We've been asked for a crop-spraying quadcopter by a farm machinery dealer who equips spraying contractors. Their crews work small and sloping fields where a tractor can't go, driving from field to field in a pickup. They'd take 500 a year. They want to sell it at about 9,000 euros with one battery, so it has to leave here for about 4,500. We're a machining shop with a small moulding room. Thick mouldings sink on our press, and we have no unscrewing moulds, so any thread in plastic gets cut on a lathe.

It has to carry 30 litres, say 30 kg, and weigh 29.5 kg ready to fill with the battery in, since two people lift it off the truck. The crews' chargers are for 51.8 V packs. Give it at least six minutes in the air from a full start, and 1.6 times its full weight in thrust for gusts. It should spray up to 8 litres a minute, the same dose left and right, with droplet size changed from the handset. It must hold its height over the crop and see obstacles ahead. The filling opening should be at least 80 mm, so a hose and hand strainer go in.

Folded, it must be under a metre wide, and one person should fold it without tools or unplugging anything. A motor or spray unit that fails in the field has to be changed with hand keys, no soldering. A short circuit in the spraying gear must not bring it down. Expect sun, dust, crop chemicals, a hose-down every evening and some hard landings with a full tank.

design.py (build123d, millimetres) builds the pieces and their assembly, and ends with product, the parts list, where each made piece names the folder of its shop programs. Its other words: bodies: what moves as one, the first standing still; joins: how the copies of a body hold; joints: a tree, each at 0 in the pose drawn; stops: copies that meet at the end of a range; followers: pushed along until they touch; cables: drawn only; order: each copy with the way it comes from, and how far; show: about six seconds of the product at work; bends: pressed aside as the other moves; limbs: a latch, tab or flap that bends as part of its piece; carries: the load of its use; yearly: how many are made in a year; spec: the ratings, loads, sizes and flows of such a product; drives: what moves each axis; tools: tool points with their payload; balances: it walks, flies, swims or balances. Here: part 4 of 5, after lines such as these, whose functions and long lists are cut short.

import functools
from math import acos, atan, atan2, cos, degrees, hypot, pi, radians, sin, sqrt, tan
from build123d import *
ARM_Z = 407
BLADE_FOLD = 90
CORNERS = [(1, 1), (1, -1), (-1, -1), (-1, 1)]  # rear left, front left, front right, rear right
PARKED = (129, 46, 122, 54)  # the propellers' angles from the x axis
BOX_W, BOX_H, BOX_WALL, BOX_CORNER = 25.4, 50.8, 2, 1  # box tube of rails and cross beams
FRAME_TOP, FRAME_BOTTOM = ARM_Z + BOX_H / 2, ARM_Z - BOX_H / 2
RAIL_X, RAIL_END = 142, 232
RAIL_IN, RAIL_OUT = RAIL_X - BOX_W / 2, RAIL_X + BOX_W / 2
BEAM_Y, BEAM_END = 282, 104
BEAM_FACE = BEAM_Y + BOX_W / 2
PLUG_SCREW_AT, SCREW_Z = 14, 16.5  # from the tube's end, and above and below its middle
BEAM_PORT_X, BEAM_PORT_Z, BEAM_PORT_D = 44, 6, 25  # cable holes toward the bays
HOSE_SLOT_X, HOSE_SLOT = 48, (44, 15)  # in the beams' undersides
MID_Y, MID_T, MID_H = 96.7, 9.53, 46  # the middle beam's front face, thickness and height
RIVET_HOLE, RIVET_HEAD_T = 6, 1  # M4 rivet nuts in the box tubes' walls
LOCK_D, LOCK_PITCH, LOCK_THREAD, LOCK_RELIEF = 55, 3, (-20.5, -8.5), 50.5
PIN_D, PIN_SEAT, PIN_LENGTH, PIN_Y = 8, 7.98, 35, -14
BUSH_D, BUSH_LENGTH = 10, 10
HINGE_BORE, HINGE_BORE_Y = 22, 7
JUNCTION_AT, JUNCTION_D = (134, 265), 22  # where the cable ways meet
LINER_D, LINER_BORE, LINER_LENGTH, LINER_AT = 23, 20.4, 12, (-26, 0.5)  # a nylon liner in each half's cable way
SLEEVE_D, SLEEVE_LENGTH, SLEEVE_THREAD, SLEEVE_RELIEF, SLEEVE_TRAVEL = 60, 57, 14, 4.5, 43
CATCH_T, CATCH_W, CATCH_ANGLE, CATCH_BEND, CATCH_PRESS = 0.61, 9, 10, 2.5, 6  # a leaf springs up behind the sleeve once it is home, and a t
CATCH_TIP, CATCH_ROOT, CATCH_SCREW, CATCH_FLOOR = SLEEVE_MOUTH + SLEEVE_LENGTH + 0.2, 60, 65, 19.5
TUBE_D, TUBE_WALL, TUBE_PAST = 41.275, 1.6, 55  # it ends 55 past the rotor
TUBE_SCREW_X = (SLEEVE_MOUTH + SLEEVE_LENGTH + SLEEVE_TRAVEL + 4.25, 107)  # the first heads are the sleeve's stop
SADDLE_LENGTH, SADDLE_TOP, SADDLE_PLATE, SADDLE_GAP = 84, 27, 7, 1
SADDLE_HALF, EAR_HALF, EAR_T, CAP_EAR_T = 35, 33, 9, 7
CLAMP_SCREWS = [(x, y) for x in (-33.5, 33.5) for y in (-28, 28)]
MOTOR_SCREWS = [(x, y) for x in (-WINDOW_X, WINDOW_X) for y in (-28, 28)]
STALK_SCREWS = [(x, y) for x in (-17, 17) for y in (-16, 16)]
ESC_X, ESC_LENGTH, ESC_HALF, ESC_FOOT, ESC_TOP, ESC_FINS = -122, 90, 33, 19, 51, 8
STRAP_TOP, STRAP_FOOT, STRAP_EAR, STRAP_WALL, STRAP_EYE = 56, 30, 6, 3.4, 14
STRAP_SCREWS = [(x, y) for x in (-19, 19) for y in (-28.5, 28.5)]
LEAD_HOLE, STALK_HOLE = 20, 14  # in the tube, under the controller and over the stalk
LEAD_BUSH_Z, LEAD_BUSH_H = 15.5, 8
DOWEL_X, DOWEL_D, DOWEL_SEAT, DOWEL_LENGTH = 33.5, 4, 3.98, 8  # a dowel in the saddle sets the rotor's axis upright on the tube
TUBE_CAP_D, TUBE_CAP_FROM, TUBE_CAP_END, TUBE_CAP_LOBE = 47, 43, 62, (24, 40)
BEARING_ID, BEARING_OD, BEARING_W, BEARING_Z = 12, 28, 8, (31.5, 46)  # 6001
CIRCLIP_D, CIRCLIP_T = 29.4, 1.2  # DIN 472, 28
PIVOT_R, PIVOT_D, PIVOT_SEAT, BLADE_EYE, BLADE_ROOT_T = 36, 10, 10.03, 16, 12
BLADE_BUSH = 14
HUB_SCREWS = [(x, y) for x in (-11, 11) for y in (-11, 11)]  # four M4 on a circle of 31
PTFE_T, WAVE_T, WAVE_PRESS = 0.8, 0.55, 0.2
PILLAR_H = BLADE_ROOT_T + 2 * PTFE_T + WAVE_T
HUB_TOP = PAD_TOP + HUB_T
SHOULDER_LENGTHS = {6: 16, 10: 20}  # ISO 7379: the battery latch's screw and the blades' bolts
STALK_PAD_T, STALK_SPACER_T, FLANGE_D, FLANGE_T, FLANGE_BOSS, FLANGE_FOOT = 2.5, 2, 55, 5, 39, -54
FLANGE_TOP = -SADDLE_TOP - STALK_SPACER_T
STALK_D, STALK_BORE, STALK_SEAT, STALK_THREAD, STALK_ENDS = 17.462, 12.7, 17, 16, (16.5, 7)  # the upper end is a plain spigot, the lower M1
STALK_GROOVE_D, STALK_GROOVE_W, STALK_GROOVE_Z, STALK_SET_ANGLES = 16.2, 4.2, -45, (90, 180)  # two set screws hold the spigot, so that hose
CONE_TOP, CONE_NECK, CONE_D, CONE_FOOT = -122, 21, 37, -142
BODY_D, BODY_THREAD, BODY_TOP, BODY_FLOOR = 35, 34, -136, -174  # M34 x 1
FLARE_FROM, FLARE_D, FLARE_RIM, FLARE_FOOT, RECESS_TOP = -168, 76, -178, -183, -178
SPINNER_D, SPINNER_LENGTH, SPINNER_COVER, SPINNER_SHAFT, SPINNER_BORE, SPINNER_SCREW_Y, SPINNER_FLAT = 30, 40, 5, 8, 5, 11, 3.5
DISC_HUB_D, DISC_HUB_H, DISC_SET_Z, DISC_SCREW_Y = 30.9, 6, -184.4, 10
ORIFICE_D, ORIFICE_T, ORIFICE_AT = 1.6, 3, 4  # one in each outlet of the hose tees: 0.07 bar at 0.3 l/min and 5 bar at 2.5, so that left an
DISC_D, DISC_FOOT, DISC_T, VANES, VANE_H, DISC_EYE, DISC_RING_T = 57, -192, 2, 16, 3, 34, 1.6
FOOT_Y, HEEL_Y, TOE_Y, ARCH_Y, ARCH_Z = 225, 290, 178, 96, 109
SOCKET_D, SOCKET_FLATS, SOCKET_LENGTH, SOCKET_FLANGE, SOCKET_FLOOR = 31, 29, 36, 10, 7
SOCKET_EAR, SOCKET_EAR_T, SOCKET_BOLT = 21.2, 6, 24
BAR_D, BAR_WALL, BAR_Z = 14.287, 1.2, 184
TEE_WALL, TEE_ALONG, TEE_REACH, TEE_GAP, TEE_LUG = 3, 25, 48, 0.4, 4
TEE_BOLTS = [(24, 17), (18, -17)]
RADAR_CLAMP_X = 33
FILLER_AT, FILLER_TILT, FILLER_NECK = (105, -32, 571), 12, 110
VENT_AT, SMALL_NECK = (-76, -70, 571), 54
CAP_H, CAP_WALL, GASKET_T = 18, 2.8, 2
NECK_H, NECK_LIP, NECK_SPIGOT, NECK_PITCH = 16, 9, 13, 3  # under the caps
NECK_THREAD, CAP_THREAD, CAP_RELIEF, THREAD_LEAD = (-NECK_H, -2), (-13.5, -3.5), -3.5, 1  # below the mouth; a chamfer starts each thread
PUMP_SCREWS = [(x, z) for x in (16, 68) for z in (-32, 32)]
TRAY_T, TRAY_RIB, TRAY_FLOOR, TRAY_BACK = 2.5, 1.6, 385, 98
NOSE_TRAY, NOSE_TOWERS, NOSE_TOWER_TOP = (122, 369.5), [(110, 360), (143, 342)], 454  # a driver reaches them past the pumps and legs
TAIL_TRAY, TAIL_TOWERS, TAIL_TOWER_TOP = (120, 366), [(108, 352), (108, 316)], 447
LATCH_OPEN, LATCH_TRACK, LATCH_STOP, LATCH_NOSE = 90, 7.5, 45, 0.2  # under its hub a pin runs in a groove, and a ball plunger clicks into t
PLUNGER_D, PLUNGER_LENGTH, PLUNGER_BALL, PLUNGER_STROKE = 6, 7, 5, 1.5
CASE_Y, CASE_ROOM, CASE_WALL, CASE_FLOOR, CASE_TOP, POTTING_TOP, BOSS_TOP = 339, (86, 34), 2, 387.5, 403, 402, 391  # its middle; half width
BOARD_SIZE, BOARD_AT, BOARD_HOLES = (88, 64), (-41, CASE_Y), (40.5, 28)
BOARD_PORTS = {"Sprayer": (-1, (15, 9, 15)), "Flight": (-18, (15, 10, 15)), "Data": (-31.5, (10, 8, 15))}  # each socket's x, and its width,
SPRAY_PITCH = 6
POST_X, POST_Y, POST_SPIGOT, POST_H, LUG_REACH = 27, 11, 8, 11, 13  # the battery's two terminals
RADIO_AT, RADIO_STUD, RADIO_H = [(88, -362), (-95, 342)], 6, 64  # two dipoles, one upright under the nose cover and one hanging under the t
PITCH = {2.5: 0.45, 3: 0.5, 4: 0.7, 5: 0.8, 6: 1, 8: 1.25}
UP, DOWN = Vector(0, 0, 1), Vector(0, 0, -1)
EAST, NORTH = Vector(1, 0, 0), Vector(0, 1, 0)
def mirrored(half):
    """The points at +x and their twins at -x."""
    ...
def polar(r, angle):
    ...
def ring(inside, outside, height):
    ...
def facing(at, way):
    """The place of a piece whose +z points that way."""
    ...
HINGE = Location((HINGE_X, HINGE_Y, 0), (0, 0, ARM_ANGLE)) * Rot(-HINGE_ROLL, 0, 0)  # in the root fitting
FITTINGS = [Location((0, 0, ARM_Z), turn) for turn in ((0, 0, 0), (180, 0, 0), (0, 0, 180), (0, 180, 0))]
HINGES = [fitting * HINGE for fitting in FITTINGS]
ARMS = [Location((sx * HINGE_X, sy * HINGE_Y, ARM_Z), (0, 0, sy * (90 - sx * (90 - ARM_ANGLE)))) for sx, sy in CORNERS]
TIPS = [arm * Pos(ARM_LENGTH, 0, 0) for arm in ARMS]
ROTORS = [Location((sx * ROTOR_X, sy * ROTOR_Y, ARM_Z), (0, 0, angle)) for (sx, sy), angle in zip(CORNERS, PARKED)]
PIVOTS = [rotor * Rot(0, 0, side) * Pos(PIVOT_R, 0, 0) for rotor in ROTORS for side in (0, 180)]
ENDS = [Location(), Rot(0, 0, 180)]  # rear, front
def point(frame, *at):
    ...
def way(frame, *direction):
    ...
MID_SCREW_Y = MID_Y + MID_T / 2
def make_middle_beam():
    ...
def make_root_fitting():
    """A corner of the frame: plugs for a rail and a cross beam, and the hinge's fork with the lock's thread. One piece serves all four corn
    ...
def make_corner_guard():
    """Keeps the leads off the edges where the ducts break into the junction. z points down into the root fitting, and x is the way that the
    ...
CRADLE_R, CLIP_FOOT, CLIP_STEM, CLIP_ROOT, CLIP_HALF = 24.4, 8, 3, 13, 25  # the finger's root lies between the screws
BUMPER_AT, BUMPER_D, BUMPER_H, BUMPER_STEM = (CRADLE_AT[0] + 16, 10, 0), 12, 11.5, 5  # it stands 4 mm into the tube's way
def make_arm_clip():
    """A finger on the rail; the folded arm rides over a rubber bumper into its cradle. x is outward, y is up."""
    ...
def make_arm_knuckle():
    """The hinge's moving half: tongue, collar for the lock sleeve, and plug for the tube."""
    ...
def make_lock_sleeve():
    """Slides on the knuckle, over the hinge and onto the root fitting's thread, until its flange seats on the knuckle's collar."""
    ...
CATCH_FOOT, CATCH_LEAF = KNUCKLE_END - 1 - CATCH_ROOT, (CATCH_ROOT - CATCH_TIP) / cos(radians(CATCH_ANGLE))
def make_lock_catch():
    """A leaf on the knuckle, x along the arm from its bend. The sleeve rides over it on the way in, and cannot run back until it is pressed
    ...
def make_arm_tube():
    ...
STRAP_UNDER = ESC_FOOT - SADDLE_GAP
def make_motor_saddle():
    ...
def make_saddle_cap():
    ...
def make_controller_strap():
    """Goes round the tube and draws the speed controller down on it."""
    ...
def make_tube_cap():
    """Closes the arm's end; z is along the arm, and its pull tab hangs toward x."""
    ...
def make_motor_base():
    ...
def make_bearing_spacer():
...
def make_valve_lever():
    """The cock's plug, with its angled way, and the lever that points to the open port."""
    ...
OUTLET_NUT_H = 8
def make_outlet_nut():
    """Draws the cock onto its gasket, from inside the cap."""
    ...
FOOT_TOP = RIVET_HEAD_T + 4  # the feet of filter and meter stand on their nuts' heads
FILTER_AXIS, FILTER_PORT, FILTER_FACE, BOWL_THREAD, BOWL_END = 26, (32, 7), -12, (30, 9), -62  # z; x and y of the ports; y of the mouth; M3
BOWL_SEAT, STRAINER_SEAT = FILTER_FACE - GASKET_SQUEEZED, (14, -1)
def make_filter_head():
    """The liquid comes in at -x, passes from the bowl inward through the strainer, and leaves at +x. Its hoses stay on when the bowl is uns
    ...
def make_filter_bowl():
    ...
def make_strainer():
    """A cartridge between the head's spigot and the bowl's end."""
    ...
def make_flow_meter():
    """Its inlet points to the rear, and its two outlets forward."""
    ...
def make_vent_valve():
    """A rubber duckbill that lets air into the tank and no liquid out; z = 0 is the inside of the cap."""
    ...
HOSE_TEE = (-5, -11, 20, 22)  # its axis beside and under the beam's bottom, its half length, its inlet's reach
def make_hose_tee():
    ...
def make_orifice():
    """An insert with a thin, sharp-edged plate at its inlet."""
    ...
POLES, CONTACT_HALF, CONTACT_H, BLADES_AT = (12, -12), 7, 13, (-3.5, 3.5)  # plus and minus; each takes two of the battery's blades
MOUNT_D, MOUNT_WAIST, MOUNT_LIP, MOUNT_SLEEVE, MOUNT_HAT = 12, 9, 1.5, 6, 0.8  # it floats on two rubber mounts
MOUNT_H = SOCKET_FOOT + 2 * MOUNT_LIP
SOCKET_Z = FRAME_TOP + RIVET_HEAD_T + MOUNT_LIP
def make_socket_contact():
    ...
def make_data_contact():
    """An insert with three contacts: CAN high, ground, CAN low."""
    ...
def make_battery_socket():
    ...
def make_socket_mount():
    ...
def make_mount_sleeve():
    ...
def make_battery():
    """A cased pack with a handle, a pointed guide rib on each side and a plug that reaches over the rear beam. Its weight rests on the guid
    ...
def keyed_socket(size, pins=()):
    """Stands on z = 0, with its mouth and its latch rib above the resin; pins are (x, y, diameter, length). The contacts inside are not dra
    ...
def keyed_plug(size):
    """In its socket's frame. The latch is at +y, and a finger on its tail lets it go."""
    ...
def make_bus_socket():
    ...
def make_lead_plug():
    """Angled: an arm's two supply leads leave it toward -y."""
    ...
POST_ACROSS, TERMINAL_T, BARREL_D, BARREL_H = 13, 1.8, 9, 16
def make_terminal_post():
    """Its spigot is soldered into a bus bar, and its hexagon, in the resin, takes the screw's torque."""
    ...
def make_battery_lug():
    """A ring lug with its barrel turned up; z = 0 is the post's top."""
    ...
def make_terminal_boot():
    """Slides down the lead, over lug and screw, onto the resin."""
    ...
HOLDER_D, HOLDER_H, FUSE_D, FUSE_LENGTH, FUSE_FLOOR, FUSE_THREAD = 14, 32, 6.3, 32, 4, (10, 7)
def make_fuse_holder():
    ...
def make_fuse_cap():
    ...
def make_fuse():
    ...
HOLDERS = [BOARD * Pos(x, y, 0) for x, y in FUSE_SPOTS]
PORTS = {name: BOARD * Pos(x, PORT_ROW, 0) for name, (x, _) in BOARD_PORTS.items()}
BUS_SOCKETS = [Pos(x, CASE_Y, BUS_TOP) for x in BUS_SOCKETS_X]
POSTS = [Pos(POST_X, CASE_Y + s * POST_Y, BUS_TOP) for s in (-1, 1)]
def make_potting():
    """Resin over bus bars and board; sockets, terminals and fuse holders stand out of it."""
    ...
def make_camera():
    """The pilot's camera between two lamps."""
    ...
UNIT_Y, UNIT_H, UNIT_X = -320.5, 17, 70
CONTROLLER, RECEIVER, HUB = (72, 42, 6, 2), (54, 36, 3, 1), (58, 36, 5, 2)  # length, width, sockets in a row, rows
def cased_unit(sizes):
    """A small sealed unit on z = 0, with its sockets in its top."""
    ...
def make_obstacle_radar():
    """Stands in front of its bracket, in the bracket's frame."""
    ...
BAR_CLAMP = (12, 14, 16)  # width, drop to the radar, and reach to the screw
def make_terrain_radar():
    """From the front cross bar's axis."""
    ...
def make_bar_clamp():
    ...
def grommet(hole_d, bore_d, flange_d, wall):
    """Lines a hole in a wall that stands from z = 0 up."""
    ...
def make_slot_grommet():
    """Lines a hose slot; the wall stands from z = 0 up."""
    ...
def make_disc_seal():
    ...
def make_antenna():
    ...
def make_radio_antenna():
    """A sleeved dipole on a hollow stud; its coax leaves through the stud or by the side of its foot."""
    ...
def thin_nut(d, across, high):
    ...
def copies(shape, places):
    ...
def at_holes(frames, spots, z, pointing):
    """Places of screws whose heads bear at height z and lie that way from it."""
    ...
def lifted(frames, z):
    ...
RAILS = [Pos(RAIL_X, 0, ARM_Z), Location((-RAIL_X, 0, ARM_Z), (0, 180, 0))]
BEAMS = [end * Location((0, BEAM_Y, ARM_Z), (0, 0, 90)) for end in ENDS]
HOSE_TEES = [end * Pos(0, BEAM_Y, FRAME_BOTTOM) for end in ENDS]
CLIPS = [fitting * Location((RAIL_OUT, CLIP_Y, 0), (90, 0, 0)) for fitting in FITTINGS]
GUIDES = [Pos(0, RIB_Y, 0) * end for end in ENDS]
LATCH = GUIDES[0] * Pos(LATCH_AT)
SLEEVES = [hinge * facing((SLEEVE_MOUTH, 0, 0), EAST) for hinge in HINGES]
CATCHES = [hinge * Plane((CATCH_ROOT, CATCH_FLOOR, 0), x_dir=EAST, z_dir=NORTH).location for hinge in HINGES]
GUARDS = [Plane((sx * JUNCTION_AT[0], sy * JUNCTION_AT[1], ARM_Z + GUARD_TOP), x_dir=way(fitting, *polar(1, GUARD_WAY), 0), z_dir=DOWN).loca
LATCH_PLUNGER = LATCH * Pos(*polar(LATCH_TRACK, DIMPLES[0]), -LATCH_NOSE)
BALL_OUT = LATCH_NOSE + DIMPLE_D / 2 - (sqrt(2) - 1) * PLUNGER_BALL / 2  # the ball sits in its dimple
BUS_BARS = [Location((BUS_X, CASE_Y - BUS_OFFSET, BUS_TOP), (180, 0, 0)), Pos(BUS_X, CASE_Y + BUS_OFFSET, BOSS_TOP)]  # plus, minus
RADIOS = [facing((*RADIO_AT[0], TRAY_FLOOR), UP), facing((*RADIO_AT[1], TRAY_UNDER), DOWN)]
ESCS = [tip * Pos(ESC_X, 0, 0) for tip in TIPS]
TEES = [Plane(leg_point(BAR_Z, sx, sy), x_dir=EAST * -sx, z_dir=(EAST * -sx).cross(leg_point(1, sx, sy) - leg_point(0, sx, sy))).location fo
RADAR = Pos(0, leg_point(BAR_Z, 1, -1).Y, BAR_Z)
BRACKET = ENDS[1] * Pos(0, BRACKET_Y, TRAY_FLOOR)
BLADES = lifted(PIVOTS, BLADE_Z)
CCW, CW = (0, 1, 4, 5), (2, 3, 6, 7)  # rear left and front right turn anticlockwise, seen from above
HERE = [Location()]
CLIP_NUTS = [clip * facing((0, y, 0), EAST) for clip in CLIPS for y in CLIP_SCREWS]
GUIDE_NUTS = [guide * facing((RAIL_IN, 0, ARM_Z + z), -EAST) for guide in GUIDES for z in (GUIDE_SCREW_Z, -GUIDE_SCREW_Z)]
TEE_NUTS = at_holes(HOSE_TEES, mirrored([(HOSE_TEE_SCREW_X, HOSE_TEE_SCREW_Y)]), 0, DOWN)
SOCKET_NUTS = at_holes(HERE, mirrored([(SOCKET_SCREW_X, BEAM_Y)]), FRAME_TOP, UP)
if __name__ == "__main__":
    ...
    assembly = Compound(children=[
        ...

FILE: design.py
        *copies(grommet(BEAM_PORT_D, 22, 29, BOX_WALL), [beam * facing((BOX_W / 2, y, BEAM_PORT_Z), -EAST) for beam in BEAMS for y in (BEAM_PORT_X, -BEAM_PORT_X)]),  # Beam grommet
        Location((0, MID_Y + MID_T, ARM_Z), (90, 0, 0)) * make_middle_beam(),  # Middle beam-1
        *copies(make_slot_grommet(), [beam * Pos(0, y, -BOX_H / 2) for beam in BEAMS for y in (HOSE_SLOT_X, -HOSE_SLOT_X)]),  # Slot grommet
        *copies(make_frame_nut(), CLIP_NUTS + GUIDE_NUTS + TEE_NUTS + SOCKET_NUTS),  # Frame nut
        *copies(make_root_fitting(), FITTINGS),  # Root fitting
        *copies(make_corner_guard(), GUARDS),  # Corner guard
        *copies(button_screw(6, 12), [f * facing((RAIL_OUT, RAIL_END - PLUG_SCREW_AT, z), EAST) for f in FITTINGS for z in (SCREW_Z, -SCREW_Z)]),  # Rail screw
        *copies(button_screw(6, 16), [f * facing((BEAM_END - PLUG_SCREW_AT, BEAM_FACE + TRAY_BACK_T, z), NORTH) for f in FITTINGS for z in (SCREW_Z, -SCREW_Z)]),  # Beam screw
        *copies(ring(6.6, TRAY_SLEEVE + 0.05, TRAY_BACK_T), [f * facing((BEAM_END - PLUG_SCREW_AT, BEAM_FACE, z), NORTH) for f in FITTINGS for z in (SCREW_Z, -SCREW_Z)]),  # Tray sleeve
        *copies(cap_screw(5, 12), [rail * facing((BOX_WALL - BOX_W / 2, MID_SCREW_Y, z), EAST) for rail in RAILS for z in (SCREW_Z, -SCREW_Z)]),  # Middle beam screw
        *copies(make_arm_clip(), CLIPS),  # Arm clip
        *copies(cap_screw(4, 16), lifted(CLIP_NUTS, CLIP_FOOT)),  # Clip screw
        *copies(make_bumper(), [clip * facing(BUMPER_AT, NORTH) for clip in CLIPS]),  # Bumper
        *copies(make_skid(), SKIDS),  # Skid
        *copies(make_foot_pad(), [skid * facing((x, 0, 0), EAST) for skid in SKIDS for x in (FOOT_Y, -FOOT_Y)]),  # Foot pad
        *copies(make_leg_socket(), SOCKETS),  # Leg socket
        *copies(cap_screw(5, 14), [socket * facing(NORTH * y - SOCKET_UP * SOCKET_EAR_T, -SOCKET_UP) for socket in SOCKETS for y in (SOCKET_EAR, -SOCKET_EAR)]),  # Socket screw
        *copies(cap_screw(4, 35), [socket * facing((SOCKET_FLATS / 2, 0, -SOCKET_BOLT), EAST) for socket in SOCKETS]),  # Leg bolt
        *copies(lock_nut(4), [socket * facing((-SOCKET_FLATS / 2, 0, -SOCKET_BOLT), -EAST) for socket in SOCKETS]),  # Leg nut
        *copies(make_cross_bar(), [facing((-BAR_END, leg_point(BAR_Z, 1, sy).Y, BAR_Z), EAST) for sy in (1, -1)]),  # Cross bar
        *copies(make_tee_shell_a(), TEES),  # Tee shell A
        *copies(make_tee_shell_b(), TEES),  # Tee shell B
        *copies(cap_screw(4, 16), at_holes(TEES, TEE_BOLTS, TEE_GAP + TEE_LUG, UP)),  # Tee bolt
        *copies(lock_nut(4), at_holes(TEES, TEE_BOLTS, -TEE_GAP - TEE_LUG, DOWN)),  # Tee nut
        *copies(make_bar_clamp(), [RADAR * Pos(x, 0, 0) for x in (RADAR_CLAMP_X, -RADAR_CLAMP_X)]),  # Bar clamp
        RADAR * make_terrain_radar(),  # Terrain radar-1
        *copies(cap_screw(4, 25), at_holes([RADAR], mirrored([(RADAR_CLAMP_X, -BAR_CLAMP[2])]), 4, UP)),  # Bar clamp screw
        *copies(make_arm_knuckle(), HINGES),  # Arm knuckle
        *copies(ring(PIN_D + 0.03, BUSH_D + 0.02, BUSH_LENGTH), [hinge * Pos(0, PIN_Y, z) for hinge in HINGES for z in (0, -BUSH_LENGTH)]),  # Hinge bush
        *copies(dowel(PIN_D, PIN_LENGTH), [hinge * Pos(0, PIN_Y, -PIN_LENGTH / 2) for hinge in HINGES]),  # Hinge pin
        *copies(make_lock_sleeve(), SLEEVES),  # Lock sleeve
        *copies(make_lock_catch(), CATCHES),  # Lock catch
        *copies(button_screw(3, 6), at_holes(CATCHES, [(CATCH_SCREW - CATCH_ROOT, 0)], CATCH_T, UP)),  # Catch screw
        *copies(cable_bush(LINER_BORE, LINER_D + 0.05, LINER_LENGTH), [hinge * facing((x, HINGE_BORE_Y, 0), EAST) for hinge in HINGES for x in LINER_AT]),  # Hinge liner
        *copies(make_arm_tube(), ARMS),  # Arm tube
        *copies(cap_screw(5, 8), [hinge * facing((x, 0, s * TUBE_D / 2), UP * s) for hinge in HINGES for s in (1, -1) for x in TUBE_SCREW_X]),  # Tube screw
        *copies(make_tube_cap(), [tip * Location((TUBE_CAP_FROM, 0, 0), (0, 90, 0)) for tip in TIPS]),  # Tube cap
        *copies(make_motor_saddle(), TIPS),  # Motor saddle
        *copies(make_saddle_cap(), TIPS),  # Saddle cap
        *copies(cap_screw(5, 16), at_holes(TIPS, CLAMP_SCREWS, -SADDLE_GAP - CAP_EAR_T, DOWN)),  # Clamp screw
        *copies(dowel(DOWEL_D, DOWEL_LENGTH), [tip * Pos(DOWEL_X, 0, SADDLE_TOP - DOWEL_LENGTH - 0.5) for tip in TIPS]),  # Saddle dowel
        *copies(cable_bush(17.6, LEAD_HOLE + 0.05, LEAD_BUSH_H), lifted(ESCS, LEAD_BUSH_Z)),  # Lead bush
        *copies(make_speed_controller(), ESCS),  # Speed controller
        *copies(make_controller_plug(), ESCS),  # Controller plug
        *copies(make_motor_plug(), ESCS),  # Motor plug
        *copies(make_controller_strap(), ESCS),  # Controller strap
        *copies(cap_screw(4, 14), at_holes(ESCS, STRAP_SCREWS, STRAP_UNDER - STRAP_EAR, DOWN)),  # Strap screw
        *copies(make_motor_base(), TIPS),  # Motor base
        *copies(cap_screw(4, 12), at_holes(TIPS, MOTOR_SCREWS, SADDLE_TOP - SADDLE_PLATE, DOWN)),  # Motor screw
        *copies(make_stator(), TIPS),  # Stator
        *copies(ring(17.7, BEARING_OD, BEARING_W), [tip * Pos(0, 0, z) for tip in TIPS for z in BEARING_Z]),  # Bearing outer ring
        *copies(ring(BEARING_ID, 17.1, BEARING_W), [tip * Pos(0, 0, z) for tip in TIPS for z in BEARING_Z]),  # Bearing inner ring
        *copies(make_bearing_spacer(), lifted(TIPS, BEARING_Z[0] + BEARING_W)),  # Bearing spacer
        *copies(make_shaft_spacer(), lifted(TIPS, BEARING_Z[0] + BEARING_W)),  # Shaft spacer
        *copies(make_circlip(), lifted(TIPS, BEARING_Z[0] - CIRCLIP_T)),  # Circlip
        *copies(make_motor_bell(), ROTORS),  # Motor bell
        *copies(make_magnet_ring(), ROTORS),  # Magnet ring
        *copies(make_motor_shaft(), ROTORS),  # Motor shaft
        *copies(ring(5.3, 15, 1.2), lifted(ROTORS, BEARING_Z[0] - 1.2)),  # Shaft washer
        *copies(button_screw(5, 10), at_holes(ROTORS, [(0, 0)], BEARING_Z[0] - 1.2, DOWN)),  # Shaft screw
        *copies(make_propeller_hub(), ROTORS),  # Propeller hub
        *copies(cap_screw(4, 20), at_holes(ROTORS, HUB_SCREWS, HUB_TOP, UP)),  # Hub screw
        *copies(make_hub_plate(), lifted(ROTORS, HUB_TOP + PILLAR_H)),  # Hub plate
        *copies(shoulder_screw(PIVOT_D), lifted(PIVOTS, PLATE_TOP)),  # Blade bolt
        *copies(ring(PIVOT_D + 0.2, 30, PTFE_T), [pivot * Pos(0, 0, z) for pivot in PIVOTS for z in (HUB_TOP, HUB_TOP + PTFE_T + BLADE_ROOT_T)]),  # Blade washer
        *copies(ring(PIVOT_D + 0.5, 21, WAVE_T + WAVE_PRESS), lifted(PIVOTS, HUB_TOP + PILLAR_H - WAVE_T - WAVE_PRESS)),  # Blade spring
        *copies(ring(PIVOT_D + 0.03, BLADE_BUSH + 0.05, BLADE_ROOT_T), lifted(BLADES, -BLADE_ROOT_T / 2)),  # Blade bush
        *copies(make_blade_core_ccw(), [BLADES[k] for k in CCW]),  # Blade core CCW
        *copies(make_blade_core_cw(), [BLADES[k] for k in CW]),  # Blade core CW
        *copies(make_blade_ccw(), [BLADES[k] for k in CCW]),  # Blade CCW
        *copies(make_blade_cw(), [BLADES[k] for k in CW]),  # Blade CW
        *copies(ring(12.6, STALK_HOLE + 0.05, SADDLE_TOP - TUBE_D / 2 + TUBE_WALL + 1.2), lifted(TIPS, -SADDLE_TOP)),  # Hose bush
        *copies(make_stalk_pad(), lifted(TIPS, FLANGE_TOP - (STALK_PAD_T - STALK_SPACER_T) / 2)),  # Stalk pad
        *copies(ring(3.2, STALK_PAD_HOLE, STALK_SPACER_T), at_holes(TIPS, STALK_SCREWS, FLANGE_TOP, UP)),  # Stalk spacer
        *copies(make_stalk_flange(), TIPS),  # Stalk flange
        *copies(cap_screw(3, 12), at_holes(TIPS, STALK_SCREWS, FLANGE_TOP - FLANGE_T, DOWN)),  # Stalk screw
        *copies(make_stalk(), TIPS),  # Stalk
        *copies(set_screw(4, 10), [tip * facing(out * (STALK_GROOVE_D / 2 + 10) + UP * STALK_GROOVE_Z, out) for tip in TIPS for out in STALK_SET_WAYS]),  # Stalk set screw
        *copies(make_atomizer_cap(), TIPS),  # Atomizer cap
        *copies(make_atomizer_body(), TIPS),  # Atomizer body
        *copies(make_feed_tube(), TIPS),  # Feed tube
        *copies(make_drip_valve(), TIPS),  # Drip valve
        *copies(make_disc_motor(), TIPS),  # Disc motor
        *copies(make_disc_motor_shaft(), TIPS),  # Disc motor shaft
        *copies(cap_screw(2.5, 8), at_holes(TIPS, [(0, SPINNER_SCREW_Y), (0, -SPINNER_SCREW_Y)], RECESS_TOP, DOWN)),  # Disc motor screw
        *copies(make_disc_seal(), lifted(TIPS, RECESS_TOP)),  # Disc seal
        *copies(make_disc_hub(), TIPS),  # Disc hub
        *copies(set_screw(3, 10), [tip * facing(out * (SPINNER_FLAT + 10) + UP * DISC_SET_Z, out) for tip in TIPS for out in DISC_SET_WAYS]),  # Disc set screw
        *copies(make_atomizer_disc(), TIPS),  # Atomizer disc
        *copies(make_disc_ring(), lifted(TIPS, RING_SEAT)),  # Disc ring
        *copies(button_screw(2.5, 10), at_holes(TIPS, DISC_SCREWS, DISC_FOOT, DOWN)),  # Disc screw
        *copies(make_lead_clip(), TIPS),  # Lead clip
        *copies(make_disc_socket(), TIPS),  # Disc socket
        *copies(make_disc_plug(), TIPS),  # Disc plug
        Location() * make_tank(),  # Tank-1
        *copies(make_tank_nut(), TANK_NUTS),  # Tank nut
        *copies(cap_screw(5, 20), [nut * Pos(0, 0, MID_Y + MID_T - nut.position.Y) for nut in REAR_NUTS]),  # Tank screw
        FILLER * make_filler_neck(),  # Filler neck-1
        *copies(make_small_neck(), [VENT, OUTLET]),  # Small neck
        FILLER * make_filler_cap(),  # Filler cap-1
        FILLER * cap_gasket(FILLER_NECK),  # Filler gasket-1
        VENT * make_vent_cap(),  # Vent cap-1
        VENT * Pos(0, 0, GASKET_SQUEEZED) * make_vent_valve(),  # Vent valve-1
        OUTLET * make_outlet_cap(),  # Outlet cap-1
        *copies(cap_gasket(SMALL_NECK), [VENT, OUTLET]),  # Small gasket
        OUTLET * make_outlet_valve(),  # Outlet valve-1
        OUTLET * make_valve_lever(),  # Valve lever-1
        OUTLET * Pos(0, 0, CAP_FACE) * ring(OUTLET_NECK, 30, GASKET_T),  # Valve gasket-1
        OUTLET * make_outlet_nut(),  # Outlet nut-1
        FILTER * make_filter_head(),  # Filter head-1
        FILTER * make_strainer(),  # Strainer-1
        FILTER * facing((0, BOWL_SEAT, FILTER_AXIS), NORTH) * ring(BOWL_THREAD[0], BOWL_THREAD[0] + 6, GASKET_T),  # Bowl gasket-1
        FILTER * make_filter_bowl(),  # Filter bowl-1
        METER * make_flow_meter(),  # Flow meter-1
        *copies(cap_screw(5, 14), lifted(FLOOR_NUTS, FOOT_TOP)),  # Floor screw
        PUMPS[0] * make_pump(-1),  # Pump-1
        PUMPS[1] * make_pump(1),  # Turned-head pump-1
        *copies(make_pump_rotor(), PUMPS),  # Pump rotor
        *copies(cap_screw(5, 16), at_holes(PUMPS, PUMP_SCREWS, 7, UP)),  # Pump screw
        *copies(make_hose_tee(), HOSE_TEES),  # Hose tee
        *copies(make_orifice(), [tee * facing((s * ORIFICE_AT, *HOSE_TEE[:2]), EAST * s) for tee in HOSE_TEES for s in (1, -1)]),  # Metering orifice
        *copies(cap_screw(4, 12), lifted(TEE_NUTS, 3)),  # Hose tee screw
        ENDS[1] * make_nose_tray(),  # Nose tray-1
        ENDS[1] * Pos(*CABLE_PORT[:2], TRAY_UNDER) * grommet(CABLE_PORT[2], 11, 17, TRAY_T),  # Tray grommet-1
        Location() * make_nose_cover(),  # Nose cover-1
        Location() * make_tail_tray(),  # Tail tray-1
        Location() * make_tail_cover(),  # Tail cover-1
        *copies(tapping_screw(2.9, 13), at_holes(ENDS[1:], mirrored(NOSE_TOWERS), NOSE_TOWER_TOP - TRAY_T, DOWN) + at_holes(HERE, mirrored(TAIL_TOWERS), TAIL_TOWER_TOP - TRAY_T, DOWN)),  # Cover screw
        *copies(make_duct_plug(), [Pos(x, y, FRAME_TOP) for x, y in mirrored([JUNCTION_AT])]),  # Duct plug
        Location() * make_camera(),  # Camera-1
        *copies(button_screw(3, 8), at_holes(ENDS[1:], CAMERA_SCREWS, TRAY_UNDER, DOWN)),  # Camera screw
        BRACKET * make_radar_bracket(),  # Radar bracket-1
        *copies(button_screw(3, 10), at_holes(ENDS[1:], BRACKET_SCREWS, TRAY_FLOOR + BRACKET_T, UP)),  # Bracket screw
        *copies(lock_nut(3), at_holes(ENDS[1:], BRACKET_SCREWS, TRAY_UNDER, DOWN)),  # Bracket nut
        BRACKET * make_obstacle_radar(),  # Obstacle radar-1
        *copies(button_screw(3, 8), [BRACKET * facing((x, 0, z), -NORTH) for x, z in RADAR_SCREWS]),  # Radar screw
        Pos(0, UNIT_Y, TRAY_FLOOR) * cased_unit(CONTROLLER),  # Flight controller-1
        Pos(UNIT_X, UNIT_Y, TRAY_FLOOR) * cased_unit(RECEIVER),  # Radio receiver-1
        Pos(-UNIT_X, UNIT_Y, TRAY_FLOOR) * cased_unit(HUB),  # CAN hub-1
        *copies(make_antenna(), [Pos(x, y, FRAME_TOP) for x, y in ANTENNAS]),  # Satellite antenna
        *copies(make_radio_antenna(), RADIOS),  # Radio antenna
        *copies(thin_nut(RADIO_STUD, 10, 3.2), at_holes(RADIOS, [(0, 0)], -TRAY_T, DOWN)),  # Antenna nut
        Location() * make_power_case(),  # Power case-1
        *copies(cap_screw(4, 12), at_holes(HERE, CASE_SCREWS, CASE_FLOOR, UP)),  # Case screw
        *copies(lock_nut(4), at_holes(HERE, CASE_SCREWS, TRAY_UNDER, DOWN)),  # Case nut
        Pos(*BOARD_AT, BOSS_TOP) * make_power_board(),  # Power board-1
        *copies(make_fuse_holder(), HOLDERS),  # Fuse holder
        HOLDERS[0] * make_fuse(),  # Sprayer fuse-1
        *copies(make_fuse(), HOLDERS[1:]),  # Converter fuse
        *copies(make_fuse_cap(), HOLDERS),  # Fuse cap
        PORTS["Sprayer"] * keyed_socket(BOARD_PORTS["Sprayer"][1], [(s * SPRAY_PITCH / 2, 0, BOARD_PIN_HOLE - 0.1, BOARD_T) for s in (1, -1)]),  # Sprayer socket-1
        PORTS["Sprayer"] * keyed_plug(BOARD_PORTS["Sprayer"][1]),  # Sprayer plug-1
        PORTS["Flight"] * keyed_socket(BOARD_PORTS["Flight"][1]),  # Flight socket-1
        PORTS["Flight"] * keyed_plug(BOARD_PORTS["Flight"][1]),  # Flight plug-1
        PORTS["Data"] * keyed_socket(BOARD_PORTS["Data"][1]),  # Data socket-1
        PORTS["Data"] * keyed_plug(BOARD_PORTS["Data"][1]),  # Data plug-1
        *copies(make_bus_bar(), BUS_BARS),  # Bus bar
        *copies(make_bus_socket(), BUS_SOCKETS),  # Bus socket
        *copies(make_lead_plug(), BUS_SOCKETS),  # Lead plug
        *copies(make_terminal_post(), POSTS),  # Terminal post
        *copies(make_battery_lug(), lifted(POSTS, POST_H)),  # Battery lug
        *copies(button_screw(6, 10), lifted(POSTS, POST_H + TERMINAL_T)),  # Terminal screw
        *copies(make_terminal_boot(), lifted(POSTS, POST_H)),  # Terminal boot
        Location() * make_potting(),  # Potting-1
        Pos(0, BEAM_Y, SOCKET_Z) * make_battery_socket(),  # Battery socket-1
        *copies(make_socket_contact(), [Pos(x, BEAM_Y, SOCKET_Z) for x in POLES]),  # Socket contact

        Pos(0, BEAM_Y, SOCKET_Z) * make_data_contact(),  # Data contact-1
        *copies(make_socket_mount(), lifted(SOCKET_NUTS, RIVET_HEAD_T)),  # Socket mount
        *copies(make_mount_sleeve(), lifted(SOCKET_NUTS, RIVET_HEAD_T)),  # Mount sleeve
        *copies(cap_screw(4, 16), lifted(SOCKET_NUTS, RIVET_HEAD_T + MOUNT_H + MOUNT_HAT)),  # Battery socket screw
        *copies(make_battery_guide(), GUIDES),  # Battery guide
        *copies(cap_screw(4, 14), lifted(GUIDE_NUTS, RAIL_IN - GUIDE_SEAT)),  # Guide screw
        LATCH * make_battery_latch(),  # Battery latch-1
        LATCH * Pos(*polar(LATCH_TRACK, LATCH_STOP), STOP_OUT - STOP_LENGTH) * dowel(STOP_D, STOP_LENGTH),  # Latch stop-1
        LATCH_PLUNGER * make_plunger(),  # Plunger-1
        LATCH_PLUNGER * Pos(0, 0, BALL_OUT) * make_plunger_ball(),  # Plunger ball-1
        LATCH * Pos(0, 0, LATCH_H - WAVE_PRESS) * ring(6.4, 12, WAVE_T + WAVE_PRESS),  # Latch spring-1
        LATCH * Pos(0, 0, SHOULDER_LENGTHS[6]) * shoulder_screw(6),  # Latch screw-1
        Location() * make_battery(),  # Battery-1
    ])


# ================================================================ the product
BLACK, ANODISED, ORANGE = "#1d1e20 plastic", "#232427 anodised", "#f47a1c plastic"
ALLOY, NYLON, ACETAL = "aluminium 6061-T6", "PA6-GF30", "acetal (POM)"
SIDES = ["rear left", "front left", "front right", "rear right"]
LOWER = {0: 1, 2: 3}  # the arm that folds downward, and first, beside each one that folds upward
UNLOCKED = 360 * SLEEVE_TRAVEL / LOCK_PITCH


def made(name, material, finish, **more):
    return {name: {"folder": name.lower().replace(" ", "_"), "material": material, "finish": finish, **more}}


def unit(name, sold_as, grams, finish=BLACK, material="ABS", **more):
    return {name: {"bought": sold_as, "grams": grams, "finish": finish, "material": material, **more}}


def thread(male, d, start, along, length, pitch=None):
    return {"male": male, "d": d, "pitch": pitch or PITCH[d], "from": tuple(start), "to": tuple(Vector(start) + Vector(along) * length)}


def shoulder_thread(d):
    return [thread(True, SHOULDER_SCREWS[d][0], (0, 0, -SHOULDER_LENGTHS[d]), DOWN, SHOULDER_SCREWS[d][1])]


def neck_thread(d, male):
    low, high = NECK_THREAD if male else CAP_THREAD
    return thread(male, d, (0, 0, low), UP, high - low, NECK_PITCH)


def some(piece, *numbers):
    return [f"{piece}-{k}" for k in numbers]


def of(corner, piece, each=1):
    """The copies of a piece that belong to one corner."""
    return some(piece, *range(corner * each + 1, (corner + 1) * each + 1))


def one(corner, piece):
    return of(corner, piece)[0]


def every(piece, count):
    return of(0, piece, count)


def blade(k):
    return f"Blade CCW-{CCW.index(k) + 1}" if k in CCW else f"Blade CW-{CW.index(k) + 1}"


def blade_core(k):
    return blade(k).replace("Blade", "Blade core")


def blade_name(k):
    return f"{SIDES[k // 2]} blade {k % 2 + 1}"


STANDARD = {"Rail screw": "ISO7380 M6x12", "Beam screw": "ISO7380 M6x16", "Middle beam screw": "ISO4762 M5x12", "Clip screw": "ISO4762 M4x16",
          "Socket screw": "ISO4762 M5x14", "Leg bolt": "ISO4762 M4x35", "Leg nut": "ISO10511 M4", "Tee bolt": "ISO4762 M4x16", "Tee nut": "ISO10511 M4",
          "Bar clamp screw": "ISO4762 M4x25", "Tube screw": "ISO4762 M5x8", "Clamp screw": "ISO4762 M5x16", "Strap screw": "ISO4762 M4x14",
          "Motor screw": "ISO4762 M4x12", "Shaft screw": "ISO7380 M5x10", "Hub screw": "ISO4762 M4x20", "Stalk screw": "ISO4762 M3x12",
          "Disc motor screw": "ISO4762 M2.5x8", "Disc screw": "ISO7380 M2.5x10", "Tank screw": "ISO4762 M5x20", "Pump screw": "ISO4762 M5x16",
          "Hose tee screw": "ISO4762 M4x12", "Cover screw": "TAPPING 2.9x13", "Camera screw": "ISO7380 M3x8", "Bracket screw": "ISO7380 M3x10",
          "Bracket nut": "ISO10511 M3", "Radar screw": "ISO7380 M3x8", "Case screw": "ISO4762 M4x12", "Case nut": "ISO10511 M4", "Battery socket screw": "ISO4762 M4x16",
          "Guide screw": "ISO4762 M4x14", "Stalk set screw": "ISO4026 M4x10", "Saddle dowel": "ISO2338 4x8", "Latch stop": "ISO2338 3x8",
          "Catch screw": "ISO7380 M3x6", "Disc set screw": "ISO4026 M3x10", "Floor screw": "ISO4762 M5x14", "Terminal screw": "ISO7380 M6x10", "Antenna nut": "ISO4035 M6",
          "Bearing outer ring": "BEARING 6001", "Bearing inner ring": "BEARING 6001"}  # sealed on both sides
MOTOR = "frameless outrunner motor 95 x 20, 36 slots, 40 magnets, 100 KV, 52 V 6000 W"
SPINNER = "sealed hollow-shaft brushless motor 30 x 40 with driver and two stainless bearings, 52 V 100 W, 10000 rpm"
PLUNGER = "smooth press-in ball plunger 6 x 7, stainless, spring 8 to 16 N"
ARM_PAIR = "keyed two-pole connector with latch, sealed IP67, 60 V 60 A, 130 A peak"
SPRAY_PAIR, FLIGHT_PAIR, DATA_PAIR = (f"keyed {poles}-pole board connector with latch, sealed IP67, 60 V {amps} A" for poles, amps in ((2, 30), (8, 5), (3, 3)))
DISC_PAIR = "keyed four-pole in-line connector, self-locking, sealed IP67, 60 V 3 A"
FUSE_HOLDER = "upright holder for a 6.3 x 32 fuse, for circuit boards, sealed screw cap, 30 A"
COCK = "three-way cock with friction seats, M20 x 1.5 tank stub, push-fit outlet 12 and drain barb 12"
LINE_FILTER = "in-line suction filter with screw bowl, push-fit ports 12, 12 l/min"
INLET = "anti-spark battery socket with three signal contacts, 60 V 300 A, 500 A for ten seconds"
PUMP = "brushless motor with diaphragm pump head and bracket, push-fit inlet 10 and outlet 8, 5 l/min at 6 bar, 52 V 150 W"
PIECES = {
    **made("Side rail", ALLOY, "#3a3c3c anodised"), **made("Cross beam", ALLOY, ANODISED), **made("Middle beam", ALLOY, ANODISED),
    **made("Root fitting", ALLOY, ANODISED, threads=[thread(True, LOCK_D, point(HINGE, LOCK_THREAD[0], 0, 0), way(HINGE, 1, 0, 0), LOCK_THREAD[1] - LOCK_THREAD[0], LOCK_PITCH)]),
    **made("Corner guard", "PA6", BLACK), **made("Arm clip", ACETAL, BLACK),
    **made("Skid", ALLOY, "#2c2d2d anodised"), **made("Foot pad", "rubber EPDM", "black rubber"), **made("Leg socket", ALLOY, ANODISED),
    **made("Cross bar", ALLOY, "#2c2d2d anodised"), **made("Tee shell A", NYLON, BLACK), **made("Tee shell B", NYLON, BLACK),
    **made("Arm knuckle", ALLOY, ANODISED), **made("Lock catch", "stainless spring steel 301", "stainless steel", flexible=True),
    **made("Lock sleeve", ALLOY, "#26262f anodised", threads=[thread(False, LOCK_D, (0, 0, 0), UP, SLEEVE_THREAD, LOCK_PITCH)]),
    **made("Tube cap", "TPE", BLACK),
    **made("Motor saddle", ALLOY, ANODISED), **made("Saddle cap", ALLOY, ANODISED), **made("Controller strap", ALLOY, ANODISED),
    **made("Motor base", ALLOY, ANODISED), **made("Bearing spacer", ALLOY, "aluminium"), **made("Shaft spacer", ALLOY, "aluminium"), **made("Motor bell", ALLOY, ANODISED),
    **made("Motor shaft", "stainless steel 303", "stainless steel"), **made("Propeller hub", ALLOY, ANODISED), **made("Hub plate", ALLOY, ANODISED),
    **made("Blade core CCW", NYLON, "#55554f plastic"), **made("Blade core CW", NYLON, "#55554f plastic"),
    **made("Blade CCW", NYLON, "#55554f plastic"), **made("Blade CW", NYLON, "#55554f plastic"),
    **made("Stalk pad", "rubber EPDM", "black rubber"),
    **made("Stalk flange", ALLOY, ANODISED),
    **made("Stalk", ALLOY, ANODISED, threads=[thread(True, STALK_THREAD, (0, 0, STALK_FOOT), UP, STALK_ENDS[1] - RELIEF_W, 1)]),
    **made("Atomizer cap", ALLOY, "#3b3924 anodised", threads=[thread(False, STALK_THREAD, (0, 0, CONE_TOP), DOWN, STALK_ENDS[1], 1), thread(False, BODY_THREAD, (0, 0, CONE_FOOT), UP, CONE_THREAD_END - CONE_FOOT, 1)]),
    **made("Atomizer body", ALLOY, "#292824 anodised", threads=[thread(True, BODY_THREAD, (0, 0, BODY_TOP), DOWN, BODY_TOP - CONE_FOOT - RELIEF_W, 1)]),
    **made("Feed tube", "stainless steel 304", "stainless steel"), **made("Disc hub", ALLOY, ANODISED),
    **made("Atomizer disc", ACETAL, "#33321f plastic"), **made("Disc ring", ACETAL, "#33321f plastic"),
    **made("Tank", "HDPE", "#f2f2f2 plastic"),  # a grade that bears sunlight
    **made("Filler neck", "HDPE", "#f2f2f2 plastic", threads=[neck_thread(FILLER_NECK, True)]),
    **made("Small neck", "HDPE", "#f2f2f2 plastic", threads=[neck_thread(SMALL_NECK, True)]),
    **made("Filler cap", "PP", "#2f3032 plastic", threads=[neck_thread(FILLER_NECK, False)]),
    **made("Vent cap", "PP", "#2f3032 plastic", threads=[neck_thread(SMALL_NECK, False)]),
    **made("Outlet cap", "PP", BLACK, threads=[neck_thread(SMALL_NECK, False)]),
    **made("Nose cover", "ASA", ORANGE), **made("Tail cover", "ASA", ORANGE), **made("Duct plug", "TPE", ORANGE),
    **made("Nose tray", NYLON, BLACK), **made("Tail tray", NYLON + " V0", BLACK), **made("Power case", NYLON + " V0", BLACK),
    **made("Radar bracket", "aluminium 5052-H32", "aluminium"),
    **made("Battery guide", ACETAL, BLACK), **made("Battery latch", ACETAL, BLACK), **made("Bus bar", "copper", "tin-plated copper"), **made("Power board", "FR4", "green plastic"),
    **{name: {"bought": size, "finish": "stainless steel"} for name, size in STANDARD.items()},
    **unit("Hinge bush", "wrapped composite bush 8 x 10 x 10", 2.1, "bronze", "steel"),
    **unit("Hinge pin", "hardened stainless dowel pin 8 m6 x 35, ISO 8734", 13.6, "stainless steel", "stainless steel 420"),
    **unit("Plunger", PLUNGER, 0.6, "stainless steel", "stainless steel 303"), **unit("Plunger ball", PLUNGER, 0.5, "stainless steel", "hardened steel"),
    **unit("Hinge liner", "nylon cable bush 20.4 x 23 x 12, rounded mouths", 1.2, BLACK, "PA6"),
    **unit("Lead bush", "nylon cable bush 17.6 x 20 x 8, rounded mouths", 0.6, BLACK, "PA6"),
    **unit("Arm tube", "roll-wrapped carbon fibre tube 41.3 x 38.1 x 618, twill, sold cut and drilled", 190, "#2a2b30 plastic", "carbon fibre"),
    **unit("Bumper", "push-in rubber bumper 12 x 11.5, stem 5, 70 Shore A", 1.4, "black rubber", "rubber EPDM"),
    **unit("Stalk spacer", "round spacer M3 x 2, bore 3.2, outside 6, aluminium", 0.1, "aluminium", ALLOY),
    **unit("Frame nut", "blind rivet nut M4, flat head, sheet 0.5-3, stainless", 1.4, "stainless steel", "stainless steel 304",
           threads=[thread(False, 4, (0, 0, -RIVET_THREAD[0]), DOWN, RIVET_THREAD[1] - RIVET_THREAD[0])], set=True),
    **unit("Circlip", "internal circlip DIN 472, 28 x 1.2", 1.8, "stainless steel", "stainless spring steel 301", flexible=True),
    **unit("Shaft washer", "large washer ISO 7093 M5", 1.5, "stainless steel", "stainless steel 304"),
    **unit("Blade bolt", "precision shoulder screw 10 x 20 with M8 x 13, class 12.9, ground up to the head", 26.6, "blackened steel", "alloy steel 12.9", threads=shoulder_thread(PIVOT_D)),
    **unit("Latch screw", "shoulder screw 6 x 16, M5, ISO 7379", 7, "stainless steel", "stainless steel 304", threads=shoulder_thread(6)),
    **unit("Blade spring", "wave washer 10.5 x 21 x 0.3, 1.4 free, 90 N at 0.55", 0.6, "stainless steel", "stainless spring steel 301", flexible=True),
    **unit("Latch spring", "wave washer 6.4 x 12 x 0.25, 1.2 free, 50 N at 0.55", 0.2, "stainless steel", "stainless spring steel 301", flexible=True),
    **unit("Blade bush", "solid bush 10 x 14 x 12, ISO 4379, CuAl10Ni5Fe4", 6.9, "bronze", "aluminium bronze"),
    **unit("Blade washer", "PTFE washer 10.2 x 30 x 0.8", 1.1, "white plastic", "PTFE"),
    **unit("Tank nut", "knurled heat-set insert M5 x 9.5 with flange", 1.6, "stainless steel", "stainless steel 316",
           threads=[thread(False, 5, (0, 0, RIVET_HEAD_T), DOWN, RIVET_HEAD_T + INSERT_LENGTH)]),
    **unit("Valve gasket", "flat gasket FKM 30 x 20 x 2", 1.5, "black rubber", "rubber FKM"), **unit("Bowl gasket", "flat gasket FKM 36 x 30 x 2", 1.1, "black rubber", "rubber FKM"),
    **unit("Vent valve", "duckbill vent valve FKM for a 6 mm hole, opens at 5 mbar", 0.5, "black rubber", "rubber FKM"),
    **unit("Filler gasket", "flat gasket FKM 112 x 92 x 2, 55 Shore A", 12, "black rubber", "rubber FKM"),
    **unit("Small gasket", "flat gasket FKM 56 x 36 x 2, 55 Shore A", 5, "black rubber", "rubber FKM"),
    **unit("Beam grommet", "thin-wall cable grommet 22 x 25 x 2", 1.2, "black rubber", "rubber EPDM", flexible=True),
    **unit("Slot grommet", "oval grommet for a slot 44 x 15 x 2", 1.6, "black rubber", "rubber EPDM", flexible=True),
    **unit("Tray grommet", "thin-wall cable grommet 11 x 14 x 2.5", 0.6, "black rubber", "rubber EPDM", flexible=True),
    **unit("Hose bush", "nylon cable bush 12.6 x 14 x 9", 0.3, BLACK, "PA6"),
    **unit("Disc seal", "rotary shaft seal 8 x 14 x 3, FKM", 0.8, "black rubber", "rubber FKM"),
    **unit("Stator", MOTOR, 600, "copper", "electrical steel M270-35A"), **unit("Magnet ring", MOTOR, 150, "steel", "steel"),
    **unit("Speed controller", "potted sensorless speed controller, 14 cells, 120 A, 150 A peak, CAN, with sockets for supply and motor", 250, ANODISED, ALLOY,
           threads=[thread(False, 4, (x, y, ESC_FOOT), UP, 9) for x, y in STRAP_SCREWS]),
    **unit("Controller plug", "keyed plug with latch, two supply poles and two signal poles, sealed IP67, 60 V 60 A, 130 A peak", 9, BLACK, NYLON),
    **unit("Motor plug", "keyed three-pole motor plug with latch and hood, sealed IP67, 60 V 80 A, 150 A peak", 22, BLACK, NYLON),
    **unit("Disc socket", DISC_PAIR, 2, BLACK, "PA6"), **unit("Disc plug", DISC_PAIR, 1.5, BLACK, "PA6"), **unit("Lead clip", "self-adhesive cable clip for 8 mm", 0.7, BLACK, "PA6"),
    **unit("Disc motor", SPINNER, 100, "steel", "steel", threads=[thread(False, 2.5, (0, y, BODY_FLOOR), UP, 5) for y in (SPINNER_SCREW_Y, -SPINNER_SCREW_Y)]),
    **unit("Disc motor shaft", SPINNER, 11, "stainless steel", "stainless steel 316"),
    **unit("Drip valve", "in-line anti-drip valve, 0.3 bar, FKM diaphragm", 1, BLACK, ACETAL),
    **unit("Pump", PUMP, 330, BLACK, NYLON), **unit("Turned-head pump", PUMP, 330, BLACK, NYLON), **unit("Pump rotor", PUMP, 90, "steel", "steel"),
    **unit("Outlet valve", COCK, 28, BLACK, "PP", threads=[thread(True, OUTLET_NECK, (0, 0, VALVE_END), UP, GASKET_SQUEEZED - VALVE_END + 1, OUTLET_PITCH)]), **unit("Valve lever", COCK, 9, BLACK, ACETAL),
    **unit("Outlet nut", "back nut M20 x 1.5, PP", 2, BLACK, "PP", threads=[thread(False, OUTLET_NECK, (0, 0, GASKET_SQUEEZED), DOWN, OUTLET_NUT_H, OUTLET_PITCH)]),
    **unit("Filter head", LINE_FILTER, 28, BLACK, "PP", threads=[thread(False, BOWL_THREAD[0], (0, FILTER_FACE, FILTER_AXIS), NORTH, BOWL_THREAD[1] + 2, OUTLET_PITCH)]),
    **unit("Filter bowl", LINE_FILTER, 15, BLACK, "PP", threads=[thread(True, BOWL_THREAD[0], (0, FILTER_FACE, FILTER_AXIS), NORTH, BOWL_THREAD[1], OUTLET_PITCH)]),
    **unit("Flow meter", "twin-outlet flow meter with empty-tank switch, push-fit inlet 12 and outlets 10, 12 l/min, 12 V", 45, "#3c3d3f plastic", ACETAL),
    **unit("Strainer", "strainer cartridge 17 x 59, 50 mesh", 4, "white plastic", "PP"),  # the mesh is not drawn
    **unit("Metering orifice", "press-in orifice insert 6 x 3, bore 1.6, stainless", 0.4, "stainless steel", "stainless steel 316"),
    **unit("Hose tee", "push-fit hose tee 8 to 6 mm, with foot", 12, BLACK, ACETAL),
    **unit("Battery", "lithium battery pack, 14 cells, 51.8 V 23 Ah, 200 A, 500 A for ten seconds, with protection circuit, fuse, thermistor, CAN link and on-off switch", 7900, "#77787a plastic"),
    **unit("Battery socket", INLET, 25, BLACK, NYLON), **unit("Socket contact", INLET, 18, "copper", "copper"), **unit("Data contact", INLET, 2, "brass", "brass C360"),
    **unit("Socket mount", "rubber anti-vibration grommet 6 x 9 x 3, 40 Shore A", 0.5, "black rubber", "rubber EPDM"),
    **unit("Mount sleeve", "flanged spacer sleeve M4, 6 x 6, stainless", 1.1, "stainless steel", "stainless steel 304"),
    **unit("Tray sleeve", "knurled compression limiter M6, 9 x 3.5, stainless", 0.8, "stainless steel", "stainless steel 304"),
    **unit("Bus socket", ARM_PAIR, 8, BLACK, NYLON), **unit("Lead plug", ARM_PAIR, 9, BLACK, NYLON),
    **unit("Sprayer socket", SPRAY_PAIR, 2.5, BLACK, NYLON), **unit("Sprayer plug", SPRAY_PAIR, 3, BLACK, NYLON),
    **unit("Flight socket", FLIGHT_PAIR, 2, BLACK, NYLON), **unit("Flight plug", FLIGHT_PAIR, 3, BLACK, NYLON),
    **unit("Data socket", DATA_PAIR, 1, BLACK, NYLON), **unit("Data plug", DATA_PAIR, 1.5, BLACK, NYLON),
    **unit("Terminal post", "solder-in terminal post M6, 13 across flats, tinned brass, 250 A", 12, "tin-plated brass", "brass C360", threads=[thread(False, 6, (0, 0, POST_H), DOWN, POST_H - 1)]),
    **unit("Battery lug", "right-angle crimp ring lug M6 for 6 AWG, tinned copper", 8, "tin-plated copper", "copper"),
    **unit("Terminal boot", "insulating boot for an M6 terminal", 2, "black rubber", "silicone"),
    **unit("Fuse holder", FUSE_HOLDER, 6, BLACK, "PBT-GF30", threads=[thread(False, FUSE_THREAD[0], (0, 0, HOLDER_H), DOWN, FUSE_THREAD[1] + 1, 1)]),
    **unit("Fuse cap", FUSE_HOLDER, 2, BLACK, "PBT-GF30", threads=[thread(True, FUSE_THREAD[0], (0, 0, HOLDER_H), DOWN, FUSE_THREAD[1], 1)]),
    **unit("Sprayer fuse", "ceramic fuse 6.3 x 32, 20 A, breaks 20 kA at 63 V DC", 2.8, "white plastic", "ceramic"),
    **unit("Converter fuse", "ceramic fuse 6.3 x 32, 1.6 A, breaks 20 kA at 63 V DC", 2.8, "white plastic", "ceramic"),
    **unit("Potting", "soft two-part polyurethane potting resin, V0", 130, "black rubber", "polyurethane"),
    **unit("Camera", "pilot's camera with two LED lamps, 12 V 8 W", 95, threads=[thread(False, 3, (x, -y, TRAY_FLOOR), UP, 8) for x, y in CAMERA_SCREWS]),
    **unit("Obstacle radar", "obstacle radar 77 GHz, CAN, 12 V 3 W", 70, threads=[thread(False, 3, (x, BRACKET_T, z), NORTH, 8) for x, z in RADAR_SCREWS]),
    **unit("Terrain radar", "terrain radar 24 GHz, CAN, 12 V 2 W", 85, "#2b2c26 plastic",
           threads=[thread(False, 4, (x, -BAR_CLAMP[2], -BAR_CLAMP[1]), DOWN, 7) for x in (RADAR_CLAMP_X, -RADAR_CLAMP_X)]),
    **unit("Bar clamp", "slit tube clamp 14 mm, nylon", 7, BLACK, NYLON),
    **unit("Flight controller", "sealed flight controller with damped inertial sensors, barometer and compass, IP67 sockets, on a foam pad, 12 V 5 W", 70, ANODISED, ALLOY),
    **unit("Radio receiver", "potted radio receiver and video link 2.4 GHz, two antenna inputs, IP67 sockets, on a foam pad, 12 V 4 W", 45),
    **unit("CAN hub", "potted CAN and pump supply hub, each output current-limited, IP67 sockets, on a foam pad, 52 V and 12 V", 50),
    **unit("Satellite antenna", "helical satellite antenna, M5 stud", 18, threads=[thread(True, 5, (0, 0, 0), DOWN, 7)]),
    **unit("Radio antenna", "dipole antenna 2.4 GHz, M6 stud, with coaxial lead and plug", 12, threads=[thread(True, RADIO_STUD, (0, 0, 0), DOWN, 7)]),
}

ARM_PIECES = {"Arm knuckle": 1, "Hinge bush": 2, "Arm tube": 1, "Tube screw": 4, "Tube cap": 1, "Motor saddle": 1, "Saddle cap": 1, "Clamp screw": 4,
              "Speed controller": 1, "Controller strap": 1, "Strap screw": 4, "Motor base": 1, "Motor screw": 4, "Stator": 1, "Bearing outer ring": 2,
              "Bearing spacer": 1, "Circlip": 1, "Hose bush": 1, "Stalk pad": 1, "Stalk spacer": 4, "Stalk flange": 1, "Stalk screw": 4, "Stalk": 1, "Atomizer cap": 1, "Atomizer body": 1,
              "Feed tube": 1, "Drip valve": 1, "Disc motor": 1, "Disc motor screw": 2, "Disc seal": 1, "Stalk set screw": 2, "Saddle dowel": 1, "Lead bush": 1,
              "Lock catch": 1, "Catch screw": 1, "Controller plug": 1, "Motor plug": 1, "Lead clip": 1, "Disc socket": 1, "Disc plug": 1}
ROTOR_PIECES = {"Motor bell": 1, "Magnet ring": 1, "Motor shaft": 1, "Bearing inner ring": 2, "Shaft spacer": 1, "Shaft washer": 1, "Shaft screw": 1, "Propeller hub": 1,
                "Hub screw": 4, "Hub plate": 1, "Blade bolt": 2, "Blade washer": 4, "Blade spring": 2}
DISC_PIECES = {"Disc motor shaft": 1, "Disc hub": 1, "Disc set screw": 2, "Atomizer disc": 1, "Disc ring": 1, "Disc screw": 2}
BODIES = {"frame": ["Side rail-1"], "battery latch": ["Battery latch-1"], "latch detent": ["Plunger ball-1"], "outlet valve": ["Valve lever-1"], "left pump": ["Pump rotor-1"], "right pump": ["Pump rotor-2"]}
for i, side in enumerate(SIDES):
    for body, pieces in (("arm", ARM_PIECES), ("rotor", ROTOR_PIECES), ("disc", DISC_PIECES), ("lock", {"Lock sleeve": 1})):
        BODIES[f"{side} {body}"] = [name for piece, each in pieces.items() for name in of(i, piece, each)]
    BODIES[f"{side} arm"].append(of(i, "Hinge liner", 2)[1])
BODIES.update({blade_name(k): [blade(k), blade_core(k), one(k, "Blade bush")] for k in range(8)})


def stow_angle(i):
    """The rotor's angle at which its hub lies across the arm; the upper arms' blades are turned a little away from the tank."""
    return round((ARMS[i].orientation.Z + 90 - PARKED[i] - (5 if i in LOWER else 0)) % 360)


def stowed(i):
    """Catch pressed, sleeve run back and blades laid along the arm."""
    return {f"{SIDES[i]} catch": CATCH_PRESS, f"{SIDES[i]} lock": UNLOCKED, f"{SIDES[i]} rotor": stow_angle(i), blade_name(2 * i): BLADE_FOLD, blade_name(2 * i + 1): -BLADE_FOLD}


def hinge(name, on, at, axis, **more):
    return {"name": name, "type": "hinge", "on": on, "moves": name, "at": tuple(at), "axis": tuple(axis), **more}


JOINTS = [hinge("battery latch", "frame", LATCH.position, DOWN, range=[0, LATCH_OPEN], holds_by=["Plunger ball-1", "Battery latch-1"]),
          {**hinge("latch detent", "frame", LATCH_PLUNGER.position, DOWN, range=[BALL_OUT - PLUNGER_STROKE, BALL_OUT]), "type": "slide"},
          hinge("outlet valve", "frame", OUTLET.position, way(OUTLET, 0, 0, 1), range=[0, VALVE_DRAIN], holds_by=["Valve lever-1", "Outlet valve-1"]),
          *(hinge(name, "frame", point(pump, 0, 0, PUMP_AXIS), way(pump, 1, 0, 0)) for name, pump in zip(("left pump", "right pump"), PUMPS))]
STOPS = [*({"joint": "battery latch", "at": at, "between": ["Battery latch-1", "Latch stop-1"]} for at in (0, LATCH_OPEN)),
         *({"joint": "outlet valve", "at": at, "between": ["Valve lever-1", "Outlet valve-1"]} for at in (0, VALVE_DRAIN))]
FOLLOWERS = [{"joint": "latch detent", "between": ["Plunger ball-1", "Battery latch-1"], "toward": -1}]
LIMBS = [{"name": f"{side} catch", "of": one(i, "Lock catch"), "box": [[-CATCH_LEAF - 1, -CATCH_W, -1], [-1, CATCH_W, CATCH_LEAF]],
          "at": tuple(point(CATCHES[i], 0, 0, CATCH_T / 2)), "axis": tuple(way(CATCHES[i], 0, -1, 0)), "range": [0, CATCH_PRESS]} for i, side in enumerate(SIDES)]
DRIVES = [{"joint": name, "by": by, "rated": 0.3, "peak": 0.4, "speed": 21000}
          for name, by in (("left pump", ["Pump-1", "Pump rotor-1"]), ("right pump", ["Turned-head pump-1", "Pump rotor-2"]))]
FRAME_NUTS = {"Side rail-1": (1, 2, 3, 4, 9, 10), "Side rail-2": (5, 6, 7, 8, 11, 12), "Cross beam-1": (13, 14, 17, 18), "Cross beam-2": (15, 16)}
# Every metal thread without a lock nut, but the lock sleeve's and the antennas', is set with removable thread locker; it is listed as glue only on what spins
JOINS = [*([name, "Tank-1", "press"] for name in every("Tank nut", len(TANK_NUTS))), *([name, tube, "stake"] for tube, nuts in FRAME_NUTS.items() for name in some("Frame nut", *nuts)),
         *([name, "Tank-1", "weld"] for name in ("Filler neck-1", *every("Small neck", 2))),  # spin welds
         *([name, "Nose tray-1", "glue"] for name in ("Flight controller-1", "Radio receiver-1", "CAN hub-1")),  # by their self-adhesive foam pads
         *([name, f"Cross beam-{k // 2 + 1}", "snap"] for k, name in enumerate(every("Slot grommet", 4))), ["Vent valve-1", "Vent cap-1", "snap"],
         *([name, f"Cross beam-{k // 2 + 1}", "snap"] for k, name in enumerate(every("Beam grommet", 4))), ["Tray grommet-1", "Nose tray-1", "snap"],
         ["Duct plug-1", "Root fitting-1", "press"], ["Duct plug-2", "Root fitting-4", "press"],
         ["Plunger-1", "Battery guide-1", "press"], ["Latch stop-1", "Battery guide-1", "press"],
         *([name, "Battery socket-1", "snap"] for name in every("Socket mount", 2)),
         *([name, "Tail tray-1" if CORNERS[k // 2][1] > 0 else "Nose tray-1", "press"] for k, name in enumerate(every("Tray sleeve", 8))),
         *([name, bar, "solder"] for k, bar in enumerate(every("Bus bar", 2)) for name in (*every("Bus socket", 4), one(k, "Terminal post"))),
         *([name, "Power board-1", "solder"] for name in (*every("Fuse holder", 4), *(f"{port} socket-1" for port in PORTS))),
         *([f"{port} plug-1", f"{port} socket-1", "snap"] for port in PORTS), *([one(k, "Terminal boot"), one(k, "Battery lug"), "press"] for k in (0, 1)),
         *(["Potting-1", name, "glue"] for name in ("Power case-1", "Power board-1", *every("Bus bar", 2))),
         *([name, f"Hose tee-{k // 2 + 1}", "press"] for k, name in enumerate(every("Metering orifice", 4))),
         ["Filler gasket-1", "Filler cap-1", "snap"], ["Small gasket-1", "Vent cap-1", "snap"], ["Small gasket-2", "Outlet cap-1", "snap"],
         ["Bar clamp-1", "Cross bar-2", "clamp"], ["Bar clamp-2", "Cross bar-2", "clamp"],
         *(["Battery-1", guide, "rests"] for guide in every("Battery guide", 2))]
